Hand-over after the customer visit: hand-crank music box

The customer runs a chain of gift shops and wants a small box that plays one hymn tune when a crank on its right side is turned. They expect to sell 100,000 a year. The score will follow later.

How it is used: the buyer steadies the box on a table with one hand and turns the crank clockwise with the other, at two to three turns a second. The tune follows the hand and stops when the hand stops. Buyers want to lift a lid and watch the works, so the lid must stay open by itself.

What we agreed:
- At 2.5 turns a second the tune should not start again in less than 10 s.
- It needs a melody with some accompaniment, over at least an octave and a half. Every note must be within 25 cents of pitch.
- It should be heard across a quiet living room, with no battery.
- Turning it should take no more than 2 N at the handle.
- A firm 15 N push on the handle, across the crank's axis, must not bend anything.
- Children will turn it backward. That must do no damage.
- The handle must clear the table by at least 5 mm all the way round.
- The finished box, crank fitted, goes into an existing carton measuring 100 x 60 x 50 mm inside.
- It may weigh 100 g at most.

The customer burns titles and ornament into the outside of the case in their own workshop, so the surface must take that cleanly. The box lives in dry rooms indoors.

Apart from the carton, it has nothing to fit.

---

**From the hand's pace to the drum's**

The hand makes 2.5 turns a second and the tune must last 10 s, so the crank has to turn at least 25 times for one pass. A pinned drum plucking a steel comb gives the sound without a battery. Driven directly, that drum would repeat after 0.4 s, so I need a reduction.

Two spur stages of 5 to 1 would just do it. With 10-tooth pinions of module 0.5, each wheel has 50 teeth and is 26 mm across, twice the drum I have in mind. They would fit the carton, but they would need two more gears and another shaft. A single-start worm on the crankshaft, crossing over a 30-tooth gear on the drum's axis, does it in one step. One pass takes 30 / 2.5 = 12 s. Friction in the worm and bearings also holds the drum when the hand stops.

So the crankshaft runs left to right and the drum front to back beneath it, with the comb to the left of the drum. The worm has a 5 mm pitch diameter and the gear 15 mm. With 0.1 mm of extra play their axes are 10.1 mm apart. The shaft lies 22.5 mm above the table. With a crank radius of 11.5 mm and a 6 mm knob, the lowest point of the knob is 22.5 - 11.5 - 3 = 8 mm up.

**Eighteen teeth in tune**

I choose two octaves of D major, 587 to 2,349 Hz. There are 18 teeth at 1 mm pitch for 15 pitches; 880, 1,175 and 1,480 Hz get twin teeth, so that a repeated note need not touch a tooth that is still ringing.

Pitch goes with thickness over length squared. If all the teeth were 19 mm long, the top one would have to be four times as thick as the bottom one. I slant the root line instead, so lengths run from 19 to 9.65 mm and thickness stays between 0.257 and 0.309 mm.

Grinding alone won't tune it: 0.01 mm on a 0.27 mm tooth is nearly 4 percent, or about 63 cents. Each tooth therefore keeps a small weight under its tip, which is trimmed while the tooth is sounded. The comb is O1 tool steel: blanked at 1 mm, thinned from below, slit with a 0.4 mm saw, hardened, then ground from above.

The tips stand 0.35 mm off the drum and the pins are 0.6 mm high, so they overlap by 0.25 mm. The tips sit 30 degrees above the drum's axis, where a pin draws away as it lifts. I estimate a lift of 0.46 mm. The shortest tooth, taken as 9 mm free because its root radius stiffens it, then sees 1.5 x 206,000 x 0.265 x 0.46 / 81 = 465 MPa. I expect a fatigue limit of about 650.

**A drum with 49 pins**

My provisional eight-bar pattern has 49 pins. Pressing in separate pins would mean nearly five million a year, each with its hole. I make the shell by metal injection moulding in 420 stainless, with pins and axle in one piece. It is 13 mm across and 20 mm long.

The beats are 10 degrees apart, 36 to the turn, so each of four mould slides covers nine places. The outermost pins lean 40 degrees from the slide's pull. Cones with 42-degree flanks still draw, with 2 degrees to spare. At the depth where they meet a tooth they remain 0.3 mm clear of its neighbour.

An acetal cap closes the front end and runs on a pointed steel screw, which sets the end play. The axle runs in the frame at the rear.

**Turning it backward**

With gear and drum fixed together, a 2 N backward push could put about 2 x 11.5 x 30 x 0.3 / 6.85 = 30 N on one pin, taking the worm as 30 percent efficient. That would wreck a tooth. So the gear is loose on the drum's axle, and two springy pawls moulded on it push against six saw teeth inside the shell. Backward, they click over. I estimate 2 N mm of drag, or 2 / 6.85 = 0.29 N at a pin. On the longest tooth that is 0.29 x 19 / 0.0066 = 835 MPa, against a yield of about 1,500. The ratchet adds no piece.

**Crank and frame**

The crank is 2.5 mm quarter-hard 304 wire with two bends of 2.5 mm inside radius. A worm thread 1.125 mm deep cut into that rod would leave a core of 0.25 mm, so the worm is a separate turned brass piece. One pinched flat keys it and another keeps it in place. The nickel-plated brass knob spins between two more flats.

For the 15 N push, the lever from the middle of the outer post to the middle of the knob is 29.4 mm. Bending and twist together give about 303 MPa in the round rod. The keyed flat, just inside the post, is worse when its thin side faces the load: 400 N mm / 1.16 mm³ = 345 MPa, or about 380 with the twist. A push at the knob's outer end brings that to about 420. The wire yields near 500.

One die-cast zinc frame holds the comb seat, drum bearings and shaft posts, so their positions come from one tool and one drilling jig. Worm thrust pushes the shaft's tip against a third post. A 100 N knock along the shaft would put about 100 x 16.1 / 6 = 270 MPa in that post's root, above zinc's yield, so a web ties it to the next post. Closed shaft bearings would not let the finished worm through. The posts have open seats instead, with acetal caps staked over them.

**A case that can be burnt**

Moulded plastic would melt under the customer's burning tool. Plywood takes it, and a thin wooden floor also radiates the sound. All six panels are laser-cut from 4 mm sheet, the walls and floor with finger joints, and the movement is screwed straight to the floor. The case is 65 x 51 x 38 mm, with hinge ears rising to 41.3 mm. The lid's own tabs turn in the ears. The hinge lies 5 mm ahead of the rear wall's inner face, so the lid swings to 136 degrees and leans there.

The only bought parts are two M3 x 8 pan-head screws for the comb and three M2.5 x 8 countersunk screws for the floor.

**Putting it together**

1. Slide the gear onto the drum's axle and press in the cap.
2. Push the knob up the crank pin, pinch the outer flat, draw the knob back and pinch the inner one. Pinch the key, slide on the worm and pinch the flat behind it.
3. Put the drum in the frame, set the pivot and secure it with thread lock.
4. Push the comb against a 0.35 mm feeler and tighten it.
5. Drop in the crank, stake its caps, grease the worm and play the tune.
6. Screw the movement to the floor. Pass the right wall over the crank through its keyhole, then glue on the front and rear walls.
7. Put in the lid and trap it with the left wall.

**Check against the brief**

- Repeat time: met, 12 s.
- Melody with accompaniment over an octave and a half: met, two octaves and up to three notes at once. The pins must be laid out again when the score arrives.
- Pitch within 25 cents: to be tested; it rests on sounding and trimming every tooth.
- Loudness: to be tested. The bass teeth are softer and are plucked more lightly than the treble, which is a weak spot. If they can't be heard across the room, they must be made thicker, with heavier weights to keep their pitch.
- 2 N at the handle: three teeth at 0.4 N need only 3 x 0.4 x 7 / 30 / 0.3 / 11.5 = 0.08 N. Bearing drag is to be tested.
- 15 N push: met by calculation while the drum is free to turn, at most about 420 MPa against 500. If the drum is jammed, the same push puts 15 x 11.5 x 30 x 0.3 / 5.3 = 293 N on the tips of the gear's two acetal pawls and will snap them. That misses the target: before release the drive must be changed so that it still carries the tune but slips before the pawls break, and be tested with the drum blocked. The model doesn't have this change yet: it still has the pawls that would snap.
- Backward turning: the teeth hold by calculation; the pawls' drag is to be tested.
- Table clearance: met, 8 mm against 5.
- Lid stays open: met, at 136 degrees. It then reaches about 23 mm behind the case, and it has no catch when shut.
- Carton: met, 88 x 51 x 41.3 mm with crank and ears, in 100 x 60 x 50 mm.
- Mass: met by estimate, 90 g of the 100 allowed; to be weighed.
- Burnt decoration: met, all outer panels are bare plywood.

One weakness remains outside the brief: an end-on blow to the knob of more than about 65 N will bend the crank, because the knob sits 11.5 mm off the shaft's line. This stays open: I have to ask the customer whether the box must survive a fall onto its knob. If so, the crank needs a much thicker rod, with worm, bearings and knob to suit, and a drop test.

design.py (build123d, millimetres) builds the pieces and their assembly, and ends with product, the parts list, where each made piece names the folder of its shop programs. Its other words: bodies: what moves as one, the first standing still; joins: how the copies of a body hold; joints: a tree, each at 0 in the pose drawn; holds_by: the pair that keeps a setting, or hand, or load; stops: copies that meet at the end of a range; couples: gears, screws, belts and cables; followers: pushed along until they touch; plucks: bent aside at the tip; order: each copy with the way it comes from, and how far; show: about six seconds of the product at work; teeth: the notes of a comb; set: formed after fitting; limbs: a latch, tab or flap that bends as part of its piece; yearly: how many are made in a year; spec: the ratings, loads, sizes and flows of such a product.

FILE: design.py
"""Hand-crank music box: a finger-jointed plywood case round an 18-note cylinder movement."""

from math import acos, atan, ceil, cos, degrees, pi, radians, sin, tan

from build123d import *


# Case
WIDTH, DEPTH, HEIGHT, PLY = 65, 51, 38, 4
FINGER, FINGERS, GLUE_PLAY = 4, 4, 0.2
LONG_TAB, LONG_TAB_PITCH, TABS = 9, 13, 4
SIDE_TAB, SIDE_TAB_PITCH = 4, 9
HINGE_Y, HINGE_Z, EAR_R = 16.5, HEIGHT - PLY / 2, 5.3
EAR_HOLE = 5.5  # half a millimetre over the diagonal of the lid's tab
LID_TAB, LID_TAIL, LID_PLAY = 3, 4.3, 0.3
LID_OPEN = 2 * degrees(atan((DEPTH / 2 - PLY - HINGE_Y) / (PLY / 2)))  # it leans on the rear wall
CRANK_SLOT, KNOB_HOLE = 3.5, 6.5  # keyhole that passes the finished crank

# Crank and knob
ROD, KNOB_X, KNOB_D, KNOB_L, KNOB_EDGE = 2.5, 47.5, 6, 8, 0.2
SHAFT_Y, SHAFT_Z, CRANK_R = 11, 22.5, 11.5
TIP_X, ARM_X, BEND_R, TIP_EDGE = -6, 36.5, 1.5 * ROD, 0.4
KNOB_BORE, KNOB_WEB, KNOB_RECESS, KNOB_PLAY = 2.6, 5, 4.5, 0.1
PIN_END_X = KNOB_X + KNOB_L - 1
PINCH_L, PINCH_T, PINCH_W, PINCH_R = 1.2, 1.5, 3.4, 0.5  # flats squeezed into the rod

# Single-start right-hand worm and its gear, 30 to 1
MODULE, GEAR_TEETH, PRESSURE_ANGLE = 0.5, 30, 20
LEAD, WORM_DEPTH, WORM_ROOT = pi * MODULE, 2.25 * MODULE, 0.33
WORM_D, WORM_L, WORM_HUB_D, WORM_HUB_L = 6, 9, 3.6, 4.2
WORM_BORE, KEYWAY_W, KEYWAY_L = 2.53, 1.6, 1.3  # it slides on; a slot in its hub takes a flat of the shaft
GEAR_R = MODULE * GEAR_TEETH / 2
GEAR_TIP_R, GEAR_ROOT_R = GEAR_R + MODULE, GEAR_R + MODULE - WORM_DEPTH
GEAR_TOOTH, GEAR_FACE, GEAR_FILLET, GEAR_WEB, MESH_PLAY = 0.65, 4, 0.15, 1.6, 0.1
HUB_D, HUB_L, RIM_BORE = 5.4, 0.4, 11

# Ratchet: two pawls on the gear drive the drum forward, and click over its teeth when cranked backward
PAWLS, PAWL_R, PAWL_T, PAWL_L, PAWL_ARC = 2, 5.6, 1, 11.7, 28
RATCHET_TEETH, RATCHET_R, RATCHET_L, RAMP_ARC, PAWL_PLAY = 6, 5.05, 1.5, 29, 1

# Drum
DRUM_X, SHELL_Y, DRUM_Z = 11.5, 8.2, SHAFT_Z - GEAR_R - (WORM_D / 2 - MODULE) - MESH_PLAY
DRUM_D, DRUM_L, DRUM_BORE, DRUM_EDGE = 13, 20, 11.6, 0.25
SOCKET_L, DRUM_WEB, STEM_D, FINE_DRAFT = 12, 1.5, 3.4, 0.5
PIN_TOP, PIN_H, PIN_FLANK = 0.3, 0.6, 42  # cones that draw from four slides
PLUG_L, PLUG_PLAY, PLUG_CORE, PLUG_LEAD = 2.5, 0.2, 8.5, 0.6
CRUSH_RIBS, CRUSH, CRUSH_W = 12, 0.1, 1  # ribs on the cap's plug, tight on the diameter
AXLE_D, AXLE_L, GEAR_PLAY = 2.92, 6.35, 0.05
CAP_D, CAP_T, CONE_D, CONE_ANGLE, END_PLAY = 15, 1.5, 2.4, 30, 0.05
PIVOT_D, PIVOT_PITCH, PIVOT_L, POINT_D, PIVOT_SLOT = 3, 0.5, 7.5, 1.2, 0.6
CONE_SLOPE = tan(radians(CONE_ANGLE))
POINT_L = (PIVOT_D - POINT_D) / 2 / CONE_SLOPE
CAP_Y = SHELL_Y - DRUM_L
POINT_Y = CAP_Y - CAP_T + (CONE_D - POINT_D) / 2 / CONE_SLOPE - END_PLAY
DRUM_START = 270

# Comb
COMB_T, TOOTH_BLANK, TRACK, TRACK_SHIFT = 1, 0.5, 1, 0.5
SLIT = 0.4  # as wide as the thinnest saw
BASS_L, TOOTH_STEP, TOOTH_R = 19, 0.55, 1
TIP_L, WEIGHT_L, WEIGHT_H, WEIGHT_STEP = 0.8, 1, 0.15, 0.004  # tuning weights under the tips, as trimmed to pitch
HEEL_L, HEEL_BASS, HEEL_TREBLE, HEEL_R = 26, 1.5, 4, 1
SCREW_PITCH, SCREW_BACK = 10, 3.6
COMB_SLOT, COMB_TRAVEL = 3.2, 0.6  # slots keep the teeth on their tracks while the comb slides up to the drum
TOOLING_D, TOOLING_HOLES = 2.5, [(-23, -2), (-16, -10)]  # they hold the blank while it is milled
TIP_GAP = 0.35  # the comb is pushed against a feeler of this size on the bare part of the drum, then screwed down
PLUCK_ANGLE = 30  # the tips stand above the drum's axis, so a pin draws away as it lifts
COMB_X = DRUM_X - (DRUM_D / 2 + TIP_GAP) * cos(radians(PLUCK_ANGLE))
COMB_Y = SHELL_Y - DRUM_L / 2 - TRACK_SHIFT
COMB_Z = DRUM_Z + (DRUM_D / 2 + TIP_GAP) * sin(radians(PLUCK_ANGLE)) + TOOTH_BLANK - COMB_T
REED = 825000  # a steel tooth sounds at REED x thickness / length squared, in Hz and mm; its weight offsets its root radius
# Two octaves of D major in Hz, with twin teeth for notes that repeat
NOTES = [587, 659, 740, 784, 880, 880, 988, 1109, 1175, 1175, 1319, 1480, 1480, 1568, 1760, 1976, 2217, 2349]
TUNE = [(0, 11), (4,), (2, 8), (5,), (0, 14), (4,), (9, 12), (5,),
        (3, 13), (6, 10), (8, 15), (16,), (2, 17), (4,), (9, 14), (11,),
        (1, 13), (6,), (3, 15), (10,), (0, 14), (5,), (2, 12), (8,),
        (1, 13), (4,), (7, 10), (5,), (2, 9), (4,), (0, 8, 11)]
BEAT, FIRST_BEAT = 10, 8  # degrees of the drum to a beat, and the beat on which the tune begins

# Frame
DRAFT, ROOT_R = 1.5, 0.4
BASE_X, BASE_Y, BASE_L, BASE_W, BASE_T, BASE_R = 2.5, -2.2, 45, 36, 2, 2.5
RIB_INSET, RIB_T, RIB_H = 1.2, 1.6, 3.8
WINDOW_W, WINDOW_FRONT, WINDOW_REAR, WINDOW_R = 13, -15.4, 12.5, 1
POST_PITCH, POST_T, POST_W, POST_R = 21.2, 4.2, 8, 1.2
THRUST_T, THRUST_W, THRUST_PLAY = 2.8, 6, 0.1
BRACE_T, BRACE_H = 2.4, 16.5
OPENING_X, OPENING_Y, OPENING_L, OPENING_W = -0.5, -5, 7, 19
LUG_W, LUG_H, FRONT_LUG_T, REAR_LUG_T = 8.5, 12.5, 4.2, 2.6
SEAT_L, SEAT_W, SEAT_R, SEAT_SHIFT, CORE_D, CORE_TOP = 20, 7, 1.5, 1, 4, 3.2
MOUNTS, MOUNT_D, MOUNT_H = [(-16.4, -16.6), (-16.4, 12.2), (21.4, -3)], 5.6, 5
SHAFT_SEAT, AXLE_HOLE = 2.7, 3
STUD_D, STUD_PITCH, STUD_HEAD_D, STUD_HEAD_H = 1.5, 4.8, 2.4, 0.6
KEEPER_L, KEEPER_W, KEEPER_T, KEEPER_HOLE = 8.5, 3.4, 1.5, 1.7  # caps that keep the shaft in its seats
POSTS_X = [DRUM_X - POST_PITCH / 2, DRUM_X + POST_PITCH / 2]
POST_H, SEAT_H = SHAFT_Z - PLY + SHAFT_SEAT / 2, COMB_Z - PLY

# Screws
COMB_SCREW, FLOOR_SCREW, SCREW_L, SCREW_HEAD = 3, 2.5, 8, 5.6
FLOOR_HOLE, FLOOR_SINK = 2.9, 5.8  # clearance and countersink for ISO 10642 M2.5

ON_BASE = (Align.CENTER, Align.CENTER, Align.MIN)
AT_TIP = (Align.MAX, Align.CENTER, Align.MIN)
UPWARD = (Align.CENTER, Align.MIN)


def track_y(tooth):
    """Where a tooth lies from the middle of the comb; the bass is next to the gear."""
    return ((len(NOTES) - 1) / 2 - tooth) * TRACK


def root_x(y):
    """The slanted line on which the teeth spring from the heel."""
    return -BASS_L + TOOTH_STEP * (track_y(0) - y) / TRACK


def tooth_t(tooth):
    """The thickness that brings a tooth near its note; trimming its weight does the rest."""
    return round(NOTES[tooth] * root_x(track_y(tooth)) ** 2 / REED, 3)


def weight_z(tooth):
    return round(RELIEF - WEIGHT_H - WEIGHT_STEP * tooth, 2)


RELIEF = COMB_T - TOOTH_BLANK
FIELD = len(NOTES) * TRACK - SLIT
ROOT_ANGLE = degrees(atan(TOOTH_STEP / TRACK))
BASS_X, TREBLE_X = root_x(track_y(-0.5)), root_x(-track_y(-0.5))
COMB_OUTLINE = [(0, -FIELD / 2), (0, FIELD / 2), (BASS_X, FIELD / 2), (BASS_X, FIELD / 2 + HEEL_BASS),
                (-HEEL_L, FIELD / 2 + HEEL_BASS), (-HEEL_L, -FIELD / 2 - HEEL_TREBLE),
                (TREBLE_X, -FIELD / 2 - HEEL_TREBLE), (TREBLE_X, -FIELD / 2)]
SEAT = Pos(root_x(0), 0) * Rot(Z=ROOT_ANGLE) * Pos(-SCREW_BACK, SEAT_SHIFT)
COMB_HOLES = [(SEAT * Pos(0, side * SCREW_PITCH / 2)).position for side in (1, -1)]
SEAT_HOLES = [(COMB_X + hole.X, COMB_Y + hole.Y) for hole in COMB_HOLES]
STUDS = [(x, SHAFT_Y + side * STUD_PITCH / 2) for x in POSTS_X for side in (1, -1)]
# Where each flat begins: behind the worm, in its keyway, and on both sides of the knob's web
PINCHES = [(DRUM_X - WORM_L / 2 - PINCH_L, 0), (DRUM_X + WORM_L / 2 + WORM_HUB_L - KEYWAY_L, 0),
           (KNOB_X - KNOB_PLAY - PINCH_L, -CRANK_R), (KNOB_X + KNOB_WEB + KNOB_PLAY, -CRANK_R)]


def make_floor():
    with BuildPart() as floor:
        with BuildSketch():
            Rectangle(WIDTH - 2 * PLY, DEPTH - 2 * PLY)
            with GridLocations(LONG_TAB_PITCH, 0, TABS, 1):
                Rectangle(LONG_TAB, DEPTH)
            with GridLocations(0, SIDE_TAB_PITCH, 1, TABS):
                Rectangle(WIDTH, SIDE_TAB)
        extrude(amount=PLY)
        with Locations(*[Location((x, y, 0), (180, 0, 0)) for x, y in MOUNTS]):
            CounterSinkHole(FLOOR_HOLE / 2, FLOOR_SINK / 2, counter_sink_angle=90)
    return floor.part


def long_wall(height):
    with BuildPart() as wall:
        with BuildSketch():
            Rectangle(WIDTH - 2 * PLY, height, align=UPWARD)
            with Locations((0, (FINGERS + 0.5) * FINGER)), GridLocations(0, 2 * FINGER, 1, FINGERS):
                Rectangle(WIDTH, FINGER - GLUE_PLAY)
            with GridLocations(LONG_TAB_PITCH, 0, TABS, 1):
                Rectangle(LONG_TAB + GLUE_PLAY, PLY, align=UPWARD, mode=Mode.SUBTRACT)
        extrude(amount=PLY)
    return wall.part


def make_front_wall():
    return long_wall(HEIGHT - PLY)


def make_rear_wall():
    return long_wall(HEIGHT)


def make_left_wall():
    with BuildPart() as wall:
        with BuildSketch():
            Rectangle(DEPTH, HEIGHT, align=UPWARD)
            with Locations((HINGE_Y, HINGE_Z)):
                Circle(EAR_R)
                Circle(EAR_HOLE / 2, mode=Mode.SUBTRACT)
            with Locations((0, (FINGERS + 0.5) * FINGER)), GridLocations(DEPTH - PLY, 2 * FINGER, 2, FINGERS):
                Rectangle(PLY, FINGER, mode=Mode.SUBTRACT)
            with GridLocations(SIDE_TAB_PITCH, 0, TABS, 1):
                Rectangle(SIDE_TAB + GLUE_PLAY, PLY, align=UPWARD, mode=Mode.SUBTRACT)
        extrude(amount=PLY)
    return wall.part


def make_right_wall():
    with BuildPart() as wall:
        add(make_left_wall())
        with BuildSketch():
            with Locations((SHAFT_Y, SHAFT_Z - CRANK_R / 2)):
                SlotCenterToCenter(CRANK_R, CRANK_SLOT, rotation=90)
            with Locations((SHAFT_Y, SHAFT_Z - CRANK_R)):
                Circle(KNOB_HOLE / 2)
        extrude(amount=PLY, mode=Mode.SUBTRACT)
    return wall.part


def make_lid():
    with BuildPart() as lid:
        with BuildSketch():
            with Locations((0, -HINGE_Y - DEPTH / 2)):
                Rectangle(WIDTH - 2 * (PLY + LID_PLAY), DEPTH / 2 + HINGE_Y + LID_TAIL, align=UPWARD)
            Rectangle(WIDTH - 2 * LID_PLAY, LID_TAB)
        extrude(amount=PLY)
    return lid.part


def frame_casting(stud_height):
    """The frame before it is drilled and its studs are staked."""
    thrust_x = TIP_X - THRUST_PLAY - THRUST_T / 2 + (SHAFT_Z - PLY) * tan(radians(DRAFT))
    with BuildPart() as frame:
        with BuildSketch(), Locations((BASE_X, BASE_Y)):
            RectangleRounded(BASE_L, BASE_W, BASE_R)
        extrude(amount=BASE_T, taper=DRAFT)
        # Bosses for the floor screws
        with BuildSketch(), Locations(*MOUNTS):
            Circle(MOUNT_D / 2)
        extrude(amount=MOUNT_H, taper=DRAFT)
        # Two shaft posts and the thrust post
        with BuildSketch():
            with Locations(*[(x, SHAFT_Y) for x in POSTS_X]):
                RectangleRounded(POST_T, POST_W, POST_R)
            with Locations((thrust_x, SHAFT_Y)):
                RectangleRounded(THRUST_T, THRUST_W, POST_R)
        extrude(amount=POST_H, taper=DRAFT)
        # A web braces the thrust post against a knock on the crank
        with BuildSketch(), Locations(((thrust_x + POSTS_X[0]) / 2, SHAFT_Y)):
            Rectangle(POSTS_X[0] - thrust_x, BRACE_T)
        extrude(amount=BRACE_H, taper=DRAFT)
        # Lugs for the drum's pivot and axle; the window cuts their inner faces
        with BuildSketch():
            with Locations((DRUM_X, WINDOW_FRONT)):
                RectangleRounded(LUG_W, 2 * FRONT_LUG_T, POST_R)
            with Locations((DRUM_X, WINDOW_REAR)):
                RectangleRounded(LUG_W, 2 * REAR_LUG_T, POST_R)
        extrude(amount=LUG_H, taper=DRAFT)
        # Comb seat, cored from below between its screws
        with BuildSketch(Pos(COMB_X, COMB_Y) * SEAT):
            RectangleRounded(SEAT_W, SEAT_L, SEAT_R)
        extrude(amount=SEAT_H, taper=DRAFT)
        with Locations(Pos(COMB_X, COMB_Y) * SEAT):
            Cone(CORE_D / 2, CORE_TOP / 2, SEAT_H - BASE_T, align=ON_BASE, mode=Mode.SUBTRACT)
        fillet(frame.faces().filter_by(Plane.XY).sort_by(Axis.Z)[1].inner_wires().edges(), ROOT_R)
        # Stiffening rib all round, and the windows under drum and comb
        with BuildSketch(), Locations((BASE_X, BASE_Y)):
            RectangleRounded(BASE_L - 2 * RIB_INSET, BASE_W - 2 * RIB_INSET, BASE_R)
            inset = 2 * (RIB_INSET + RIB_T)
            RectangleRounded(BASE_L - inset, BASE_W - inset, BASE_R - RIB_T, mode=Mode.SUBTRACT)
        extrude(amount=RIB_H, taper=DRAFT)
        with BuildSketch():
            with Locations((DRUM_X, WINDOW_FRONT)):
                RectangleRounded(WINDOW_W, WINDOW_REAR - WINDOW_FRONT, WINDOW_R, align=UPWARD)
            with Locations((OPENING_X, OPENING_Y)):
                RectangleRounded(OPENING_L, OPENING_W, WINDOW_R)
        extrude(amount=LUG_H, taper=-DRAFT, mode=Mode.SUBTRACT)
        # Open seats for the shaft, and the studs for their caps
        with BuildSketch(Plane.YZ.offset(POSTS_X[0] - POST_T / 2)), Locations((SHAFT_Y, POST_H)):
            SlotCenterToCenter(SHAFT_SEAT, SHAFT_SEAT, rotation=90)
        extrude(amount=POST_PITCH + POST_T, mode=Mode.SUBTRACT)
        with Locations(*[(x, y, POST_H) for x, y in STUDS]):
            Cylinder(STUD_D / 2, stud_height, align=ON_BASE)
    return frame.part


def drilled(casting):
    with BuildPart() as frame:
        add(casting)
        with Locations(*MOUNTS):
            Hole(FLOOR_SCREW / 2)
        with Locations(*SEAT_HOLES):
            Hole(COMB_SCREW / 2)
        for y, bore, lug in ((WINDOW_FRONT, PIVOT_D, FRONT_LUG_T), (WINDOW_REAR, AXLE_HOLE, REAR_LUG_T)):
            with Locations((DRUM_X, y, DRUM_Z - PLY)):
                Cylinder(bore / 2, 2 * lug, rotation=(90, 0, 0), mode=Mode.SUBTRACT)
    return frame.part


def make_frame():
    with BuildPart() as frame:
        add(drilled(frame_casting(KEEPER_T)))
        with Locations(*[(x, y, POST_H + KEEPER_T) for x, y in STUDS]):
            Cylinder(STUD_HEAD_D / 2, STUD_HEAD_H, align=ON_BASE)
    return frame.part


def make_bearing_cap():
    with BuildPart() as cap:
        with BuildSketch():
            SlotOverall(KEEPER_L, KEEPER_W, rotation=90)
        extrude(amount=KEEPER_T, taper=DRAFT)
        with GridLocations(0, STUD_PITCH, 1, 2):
            Hole(KEEPER_HOLE / 2)
    return cap.part


def make_comb():
    edge, pocket = FIELD / 2 + HEEL_BASS, -TIP_L - WEIGHT_L
    with BuildPart() as comb:
        with BuildSketch() as blank:
            Polygon(*COMB_OUTLINE, align=None)
            fillet(blank.vertices().filter_by(lambda corner: abs(corner.Y) > FIELD / 2 + SLIT), HEEL_R)
            with Locations(*COMB_HOLES):
                SlotCenterToCenter(COMB_TRAVEL, COMB_SLOT, mode=Mode.SUBTRACT)
            with Locations(*TOOLING_HOLES):
                Circle(TOOLING_D / 2, mode=Mode.SUBTRACT)
        extrude(amount=COMB_T)
        # Thinned from below with round corners, but for a ridge behind the tips that becomes the weights
        with BuildPart(mode=Mode.SUBTRACT) as relief:
            with BuildSketch(Plane.XY.offset(RELIEF)):
                Polygon((root_x(edge), edge), (root_x(-edge), -edge), (pocket, -edge), (pocket, edge), align=None)
            extrude(amount=-2 * TOOTH_R)
            fillet(relief.edges().group_by(Axis.Z)[-1].filter_by(Axis.X, reverse=True), TOOTH_R)
        Box(TIP_L, FIELD, RELIEF, align=AT_TIP, mode=Mode.SUBTRACT)
        with BuildSketch():
            for y in (track_y(tooth + 0.5) for tooth in range(len(NOTES) - 1)):
                with Locations((0, y)):
                    Rectangle(-root_x(y), SLIT, align=(Align.MAX, Align.CENTER))
        extrude(amount=COMB_T, mode=Mode.SUBTRACT)
        # Each tooth is ground to thickness from above, and its weight is trimmed from below
        for tooth in range(len(NOTES)):
            with Locations((0, track_y(tooth), RELIEF + tooth_t(tooth))):
                Box(-root_x(track_y(tooth)), TRACK, COMB_T, align=AT_TIP, mode=Mode.SUBTRACT)
            with Locations((0, track_y(tooth))):
                Box(TOOTH_R - pocket, TRACK, weight_z(tooth), align=AT_TIP, mode=Mode.SUBTRACT)
    return comb.part


def drum_body():
    """The shell without its pins: a seat for the cap, a web that carries the axle, and a socket for the pawls."""
    outer, bore, axle, slope = DRUM_D / 2, DRUM_BORE / 2, AXLE_D / 2, tan(radians(FINE_DRAFT))
    floor, end = DRUM_L - SOCKET_L, DRUM_L + AXLE_L
    web = floor - DRUM_WEB
    with BuildPart() as body:
        with BuildSketch(Plane.XZ):
            Polygon((0, web), (bore - (web - PLUG_L) * slope, web), (bore, PLUG_L), (bore, 2 * DRUM_EDGE), (bore + DRUM_EDGE, 0),
                    (outer, 0), (outer, DRUM_L), (bore, DRUM_L), (bore - SOCKET_L * slope, floor), (STEM_D / 2, floor),
                    (axle, DRUM_L), (axle, end - DRUM_EDGE), (axle - DRUM_EDGE, end), (0, end), align=None)
        revolve(axis=Axis.Z)
        # Saw teeth at the bottom of the socket
        with BuildSketch(Plane.XY.offset(floor)), PolarLocations(0, RATCHET_TEETH, start_angle=PAWL_ARC / 2 + PAWL_PLAY):
            foot = [Vector(r, 0).rotate(Axis.Z, RAMP_ARC) for r in (bore + DRUM_EDGE, bore)]
            Polygon((RATCHET_R, 0), (bore + DRUM_EDGE, 0), *foot, align=None)
        extrude(amount=RATCHET_L)
    return body.part


def make_drum_shell():
    sunk, middle = 0.1, DRUM_L / 2 - TRACK_SHIFT
    spots = [Rot(Z=-BEAT * (FIRST_BEAT + beat)) * Pos(DRUM_D / 2 - sunk, 0, middle + track_y(tooth)) * Rot(Y=90)
             for beat, chord in enumerate(TUNE) for tooth in chord]
    with BuildPart() as shell:
        add(drum_body())
        with Locations(*spots):
            Cone(PIN_TOP / 2 + (PIN_H + sunk) * tan(radians(PIN_FLANK)), PIN_TOP / 2, PIN_H + sunk, align=ON_BASE)
    return shell.part


def flank(side):
    """Root, pitch and tip points on an involute flank of the gear tooth that lies along x."""
    pressure, points = radians(PRESSURE_ANGLE), []
    for radius in (GEAR_ROOT_R, GEAR_R, GEAR_TIP_R):
        here = acos(min(1, GEAR_R * cos(pressure) / radius))
        half = GEAR_TOOTH / 2 / GEAR_R + tan(pressure) - pressure - tan(here) + here
        points.append(Vector(radius, 0).rotate(Axis.Z, side * degrees(half)))
    return points

def make_drum_gear():
    left, right = flank(1), flank(-1)
    with BuildSketch() as tooth:
        with BuildLine():
            ThreePointArc(*left)
            ThreePointArc(*right)
            Line(left[-1], right[-1])
            Line(left[0], right[0])
        make_face()
    with BuildSketch() as pawl:
        Circle(PAWL_R)
        Circle(PAWL_R - PAWL_T, mode=Mode.SUBTRACT)
        sector = [Vector(GEAR_R, 0).rotate(Axis.Z, side * PAWL_ARC / 2) for side in (-1, 1)]
        Polygon((0, 0), *sector, align=None, mode=Mode.INTERSECT)
    with BuildPart() as gear:
        with BuildSketch() as wheel:
            Circle(GEAR_ROOT_R)
            with PolarLocations(0, GEAR_TEETH):
                add(tooth.sketch)
            fillet(wheel.vertices().filter_by(lambda corner: Vector(corner).length < GEAR_R), GEAR_FILLET)
        extrude(amount=GEAR_FACE)
        # Cored from behind, between hub and rim
        with Locations((0, 0, GEAR_WEB)):
            Cylinder(RIM_BORE / 2, GEAR_FACE, align=ON_BASE, mode=Mode.SUBTRACT)
            Cylinder(HUB_D / 2, GEAR_FACE + HUB_L - GEAR_WEB, align=ON_BASE)
        fillet(gear.edges().filter_by(GeomType.CIRCLE).filter_by_position(Axis.Z, GEAR_WEB, GEAR_WEB), GEAR_WEB / 3)
        Hole(AXLE_HOLE / 2)
        # The pawls are springy fingers that reach into the shell
        with BuildSketch(), PolarLocations(0, PAWLS):
            add(pawl.sketch)
        extrude(amount=PAWL_L, dir=(0, 0, -1), taper=FINE_DRAFT)
    return gear.part

def make_drum_cap():
    crest, body, top = (DRUM_BORE + CRUSH) / 2, (DRUM_BORE - PLUG_PLAY) / 2, CAP_T + PLUG_L
    with BuildPart() as cap:
        Cylinder(CAP_D / 2, CAP_T, align=ON_BASE)
        # Its plug is clear in the shell; only the tips of the ribs crush
        with BuildSketch(Plane.XY.offset(CAP_T)):
            Circle(body)
            with PolarLocations(crest, CRUSH_RIBS):
                Rectangle(CRUSH_W, CRUSH_W)
            Circle(crest, mode=Mode.INTERSECT)
            Circle(PLUG_CORE / 2, mode=Mode.SUBTRACT)
        extrude(amount=PLUG_L)
        with BuildSketch(Plane.XZ):
            Polygon((body - PLUG_LEAD / 4, top), (body + PLUG_LEAD, top - 3 * PLUG_LEAD), (body + PLUG_LEAD, top), align=None)
        revolve(axis=Axis.Z, mode=Mode.SUBTRACT)
        Cone(CONE_D / 2, CONE_D / 2 - CAP_T * CONE_SLOPE, CAP_T, align=ON_BASE, mode=Mode.SUBTRACT)
    return cap.part


def make_drum_pivot():
    with BuildPart() as pivot:
        with BuildSketch(Plane.XZ):
            Polygon((0, 0), (POINT_D / 2, 0), (PIVOT_D / 2, POINT_L), (PIVOT_D / 2, PIVOT_L), (0, PIVOT_L), align=None)
        revolve(axis=Axis.Z)
        with Locations((0, 0, PIVOT_L)):
            Box(2 * PIVOT_D, PIVOT_SLOT, 2 * PIVOT_SLOT, mode=Mode.SUBTRACT)
    return pivot.part


def make_worm():
    outer, root, hub, end = WORM_D / 2, WORM_D / 2 - WORM_DEPTH, WORM_HUB_D / 2, WORM_L / 2
    half = WORM_ROOT / 2 + (WORM_DEPTH + MODULE / 2) * tan(radians(PRESSURE_ANGLE))
    with BuildPart() as groove:
        with BuildLine():
            Helix(LEAD, LEAD, root)
        with BuildSketch(Plane.XZ):
            Polygon((root, -WORM_ROOT / 2), (outer + MODULE / 2, -half), (outer + MODULE / 2, half), (root, WORM_ROOT / 2), align=None)
        sweep(is_frenet=True)
    with BuildPart() as worm:
        # Its hub meets the outer post if the crank is pulled
        with BuildSketch(Plane.XZ):
            Polygon((0, -end), (hub, -end), (outer, outer - hub - end), (outer, end - outer + hub), (hub, end),
                    (hub, end + WORM_HUB_L), (0, end + WORM_HUB_L), align=None)
        revolve(axis=Axis.Z)
        turns = ceil(end / LEAD)
        for turn in range(-turns, turns):
            with Locations((0, 0, turn * LEAD)):
                add(groove.part, mode=Mode.SUBTRACT)
        Hole(WORM_BORE / 2)
        with Locations((0, 0, end + WORM_HUB_L - KEYWAY_L)):
            Box(WORM_D, KEYWAY_W, KEYWAY_L, align=ON_BASE, mode=Mode.SUBTRACT)
    return worm.part


def crank_blank():
    """The crank as bent, before worm and knob are slid on."""
    with BuildPart() as crank:
        with BuildLine():
            FilletPolyline((TIP_X, 0, 0), (ARM_X, 0, 0), (ARM_X, 0, -CRANK_R), (PIN_END_X, 0, -CRANK_R), radius=BEND_R)
        with BuildSketch(Plane.YZ.offset(TIP_X)):
            Circle(ROD / 2)
        sweep()
        chamfer(crank.faces().filter_by(Plane.YZ).edges(), TIP_EDGE)
    return crank.part


def make_crank():
    # The flats are pinched from the sides, next to worm and knob, so no force goes through their bores
    places = [Plane.YZ.offset(x) * Pos(0, z) for x, z in PINCHES]
    with BuildPart() as crank:
        add(crank_blank())
        with BuildSketch(*places):
            Circle(ROD)
        extrude(amount=PINCH_L, mode=Mode.SUBTRACT)
        with BuildSketch(*places):
            RectangleRounded(PINCH_T, PINCH_W, PINCH_R)
        extrude(amount=PINCH_L)
    return crank.part


def make_knob():
    with BuildPart() as knob:
        Cylinder(KNOB_D / 2, KNOB_L, align=ON_BASE)
        chamfer(knob.edges().filter_by(GeomType.CIRCLE), KNOB_EDGE)
        with Locations((0, 0, KNOB_L)):
            CounterBoreHole(KNOB_BORE / 2, KNOB_RECESS / 2, KNOB_L - KNOB_WEB)
    return knob.part


def make_comb_screw():
    """ISO 7045 M3 x 8, pan head with a cross recess."""
    head_h, recess, wing = 2.4, 3, 0.7
    with BuildPart() as screw:
        Cylinder(SCREW_HEAD / 2, head_h, align=ON_BASE)
        fillet(screw.edges().sort_by(Axis.Z)[-1], head_h / 2)
        with BuildSketch(Plane.XY.offset(head_h)):
            Rectangle(recess, wing)
            Rectangle(wing, recess)
        extrude(amount=-head_h / 2, mode=Mode.SUBTRACT)
        with Locations((0, 0, -SCREW_L)):
            Cylinder(COMB_SCREW / 2, SCREW_L, align=ON_BASE)
    return screw.part


def make_floor_screw():
    """ISO 10642 M2.5 x 8, countersunk head with a hexagon socket."""
    key, socket = 1.5, 1
    with BuildPart() as screw:
        with BuildSketch(Plane.XZ):
            Polygon((0, 0), (0, -SCREW_L), (FLOOR_SCREW / 2, -SCREW_L),
                    (FLOOR_SCREW / 2, (FLOOR_SCREW - SCREW_HEAD) / 2), (SCREW_HEAD / 2, 0), align=None)
        revolve(axis=Axis.Z)
        with BuildSketch():
            RegularPolygon(key / 2, 6, major_radius=False)
        extrude(amount=-socket, mode=Mode.SUBTRACT)
    return screw.part


def on_drum_axis(y):
    return Pos(DRUM_X, y, DRUM_Z) * Rot(X=-90) * Rot(Z=DRUM_START)


if __name__ == "__main__":
    bearing_cap, comb_screw, floor_screw = make_bearing_cap(), make_comb_screw(), make_floor_screw()
    assembly = Compound(children=[
        Location((0, 0, 0)) * make_floor(),  # Floor-1
        Location((0, PLY - DEPTH / 2, 0), (90, 0, 0)) * make_front_wall(),  # Front wall-1
        Location((0, DEPTH / 2, 0), (90, 0, 0)) * make_rear_wall(),  # Rear wall-1
        Location(Plane.YZ.offset(-WIDTH / 2)) * make_left_wall(),  # Left wall-1
        Location(Plane.YZ.offset(WIDTH / 2 - PLY)) * make_right_wall(),  # Right wall-1
        Location((0, HINGE_Y, HEIGHT - PLY)) * make_lid(),  # Lid-1
        Location((0, 0, PLY)) * make_frame(),  # Frame-1
        *[Location((x, y, (FLOOR_SINK - SCREW_HEAD) / 2), (180, 0, 0)) * floor_screw for x, y in MOUNTS],  # Floor screw
        Location((COMB_X, COMB_Y, COMB_Z)) * make_comb(),  # Comb-1
        *[Location((x, y, COMB_Z + COMB_T)) * comb_screw for x, y in SEAT_HOLES],  # Comb screw
        on_drum_axis(CAP_Y) * make_drum_shell(),  # Drum shell-1
        on_drum_axis(SHELL_Y + GEAR_PLAY) * make_drum_gear(),  # Drum gear-1
        on_drum_axis(CAP_Y - CAP_T) * make_drum_cap(),  # Drum cap-1
        Location((DRUM_X, POINT_Y, DRUM_Z), (90, 0, 0)) * make_drum_pivot(),  # Drum pivot-1
        Location((0, SHAFT_Y, SHAFT_Z)) * make_crank(),  # Crank-1
        Location((DRUM_X, SHAFT_Y, SHAFT_Z), (0, 90, 0)) * make_worm(),  # Worm-1
        *[Location((x, SHAFT_Y, PLY + POST_H)) * bearing_cap for x in POSTS_X],  # Bearing cap
        Location((KNOB_X, SHAFT_Y, SHAFT_Z - CRANK_R), (0, 90, 0)) * make_knob(),  # Knob-1
    ])

PANELS = ["Floor", "Front wall", "Rear wall", "Left wall", "Right wall", "Lid"]
TOOTH_Z = COMB_Z + RELIEF + tooth_t(0) / 2
product = {
    "name": "Hand-crank music box",
    "yearly": 100000,
    "pieces": {
        **{name: {"folder": name.lower().replace(" ", "_"), "material": "plywood", "finish": "maple"} for name in PANELS},
        "Frame": {"folder": "frame", "material": "zinc", "finish": "zinc", "set": True, "threads": [
            {"male": False, "d": PIVOT_D, "pitch": PIVOT_PITCH,
             "from": [DRUM_X, WINDOW_FRONT - FRONT_LUG_T, DRUM_Z - PLY], "to": [DRUM_X, WINDOW_FRONT, DRUM_Z - PLY]}]},
        "Comb": {"folder": "comb", "material": "tool steel O1", "finish": "steel"},
        "Drum shell": {"folder": "drum_shell", "material": "stainless steel 420", "finish": "stainless steel"},
        "Drum gear": {"folder": "drum_gear", "material": "acetal (POM)", "finish": "black plastic"},
        "Drum cap": {"folder": "drum_cap", "material": "acetal (POM)", "finish": "black plastic"},
        "Drum pivot": {"folder": "drum_pivot", "material": "cold-heading steel C10C", "finish": "zinc steel", "threads": [
            {"male": True, "d": PIVOT_D, "pitch": PIVOT_PITCH, "from": [0, 0, POINT_L], "to": [0, 0, PIVOT_L]}]},
        "Crank": {"folder": "crank", "material": "stainless steel 304", "finish": "stainless steel", "set": True},  # drawn quarter-hard
        "Worm": {"folder": "worm", "material": "brass C360", "finish": "brass"},
        "Bearing cap": {"folder": "bearing_cap", "material": "acetal (POM)", "finish": "white plastic"},
        "Knob": {"folder": "knob", "material": "brass C360", "finish": "nickel"},
        "Comb screw": {"bought": "ISO7045 M3x8"},
        "Floor screw": {"bought": "ISO10642 M2.5x8", "finish": "zinc steel"},
    },
    "bodies": {"case": ["Floor-1"], "lid": ["Lid-1"], "crank": ["Crank-1", "Worm-1"], "knob": ["Knob-1"],
               "gear": ["Drum gear-1"], "drum": ["Drum shell-1", "Drum cap-1"]},
    "joins": [
        *[[f"{wall} wall-1", "Floor-1", "glue"] for wall in ("Front", "Rear", "Left", "Right")],
        *[[f"{wall} wall-1", f"{side} wall-1", "glue"] for wall in ("Front", "Rear") for side in ("Left", "Right")],
        ["Drum shell-1", "Drum cap-1", "press"],  # on crush ribs
        ["Crank-1", "Worm-1", "stake"],  # keyed by one flat and kept there by another
        ["Frame-1", "Bearing cap-1", "stake"], ["Frame-1", "Bearing cap-2", "stake"],
        ["Frame-1", "Drum pivot-1", "glue"],  # screwed in, with thread lock once the end play is set
    ],
    "joints": [
        {"name": "lid", "type": "hinge", "on": "case", "moves": "lid", "at": [0, HINGE_Y, HINGE_Z], "axis": [-1, 0, 0],
         "range": [0, LID_OPEN], "holds_by": "hand"},
        {"name": "crank", "type": "hinge", "on": "case", "moves": "crank", "at": [DRUM_X, SHAFT_Y, SHAFT_Z], "axis": [-1, 0, 0],
         "holds_by": "hand"},
        {"name": "knob", "type": "hinge", "on": "crank", "moves": "knob", "at": [KNOB_X, SHAFT_Y, SHAFT_Z - CRANK_R],
         "axis": [1, 0, 0]},
        {"name": "gear", "type": "hinge", "on": "case", "moves": "gear", "at": [DRUM_X, SHAFT_Y, DRUM_Z], "axis": [0, 1, 0]},
        # The drum turns with the gear, and stays behind when the crank is turned anticlockwise
        {"name": "ratchet", "type": "hinge", "on": "gear", "moves": "drum", "at": [DRUM_X, SHAFT_Y, DRUM_Z], "axis": [0, 1, 0],
         "holds_by": ["Drum gear-1", "Drum shell-1"]},
    ],
    "limbs": [{"name": name, "of": "Drum gear-1", "at": [DRUM_X, SHELL_Y, DRUM_Z + side * (PAWL_R - PAWL_T / 2)],
               "axis": [side, 0, 0], "range": [0, 3], "box": [[side * PAWL_R - 2, -2, -SOCKET_L], [side * PAWL_R + 2, 2, -0.1]]}
              for name, side in (("upper pawl", 1), ("lower pawl", -1))],
    "followers": [{"joint": name, "between": [name, "Drum shell-1"], "toward": -1} for name in ("upper pawl", "lower pawl")],
    "stops": [{"joint": "lid", "at": 0, "between": ["Lid-1", "Front wall-1"]},
              {"joint": "lid", "at": LID_OPEN, "between": ["Lid-1", "Rear wall-1"]}],
    "couples": [{"follows": "gear", "drive": "crank", "ratio": 1 / GEAR_TEETH, "between": ["Drum gear-1", "Worm-1"]}],
    "plucks": [["Comb-1", "Drum shell-1"]],
    "teeth": [{"note_hz": note, "root": [COMB_X + root_x(track_y(k)), COMB_Y + track_y(k), TOOTH_Z],
               "tip": [COMB_X, COMB_Y + track_y(k), TOOTH_Z]} for k, note in enumerate(NOTES)],
    "order": [
        {"group": "drum", "steps": [
            {"put": ["Drum shell-1"]},
            {"put": ["Drum gear-1"], "from": [0, 1, 0], "travel": 10},
            {"put": ["Drum cap-1"], "from": [0, -1, 0], "travel": 10}]},
        {"group": "crank", "steps": [
            {"put": ["Crank-1"]},
            # The knob goes on past its place to bare the pin's end for the outer flat, then back; the inner flat comes last
            {"put": ["Knob-1"], "path": [[-4, 0, 0], [16, 0, 0]]},
            {"put": ["Worm-1"], "from": [-1, 0, 0], "travel": 30}]},
        {"group": "movement", "steps": [
            {"put": ["Frame-1"]},
            {"put": ["@drum"], "path": [[0, -2, 0], [0, 0, 30]]},
            {"put": ["Drum pivot-1"], "from": [0, -1, 0], "travel": 12},
            {"put": ["Comb-1"], "from": [0, 0, 1], "travel": 20},
            {"put": ["Comb screw-1", "Comb screw-2"], "from": [0, 0, 1], "travel": 25},
            {"put": ["@crank"], "from": [0, 0, 1], "travel": 25},
            {"put": ["Bearing cap-1", "Bearing cap-2"], "from": [0, 0, 1], "travel": 10}]},
        {"put": ["Floor-1"]},
        {"put": ["@movement"], "from": [0, 0, 1], "travel": 20},
        {"put": ["Floor screw-1", "Floor screw-2", "Floor screw-3"], "from": [0, 0, -1], "travel": 15},
        {"put": ["Right wall-1"], "from": [1, 0, 0], "travel": 35},
        {"put": ["Front wall-1"], "from": [0, -1, 0], "travel": 15},
        {"put": ["Rear wall-1"], "from": [0, 1, 0], "travel": 15},
        {"put": ["Lid-1"], "path": [[-6, 0, 0], [0, 0, 20]]},
        {"put": ["Left wall-1"], "from": [-1, 0, 0], "travel": 15},
    ],
    "show": [{"move": {"lid": LID_OPEN}, "seconds": 1},
             {"move": {"crank": 4320, "knob": 4320}, "seconds": 4.8, "steady": True},
             {"move": {"crank": 2520, "knob": 2520, "ratchet": 60}, "seconds": 1.5, "steady": True}],
    "spec": {"size": [88, 51, 41.3], "grams": 90, "loads": [
        {"joint": "crank", "newtons": 2}, {"on": "Knob-1", "newtons": 15, "way": [0, 0, -1]}]},
}
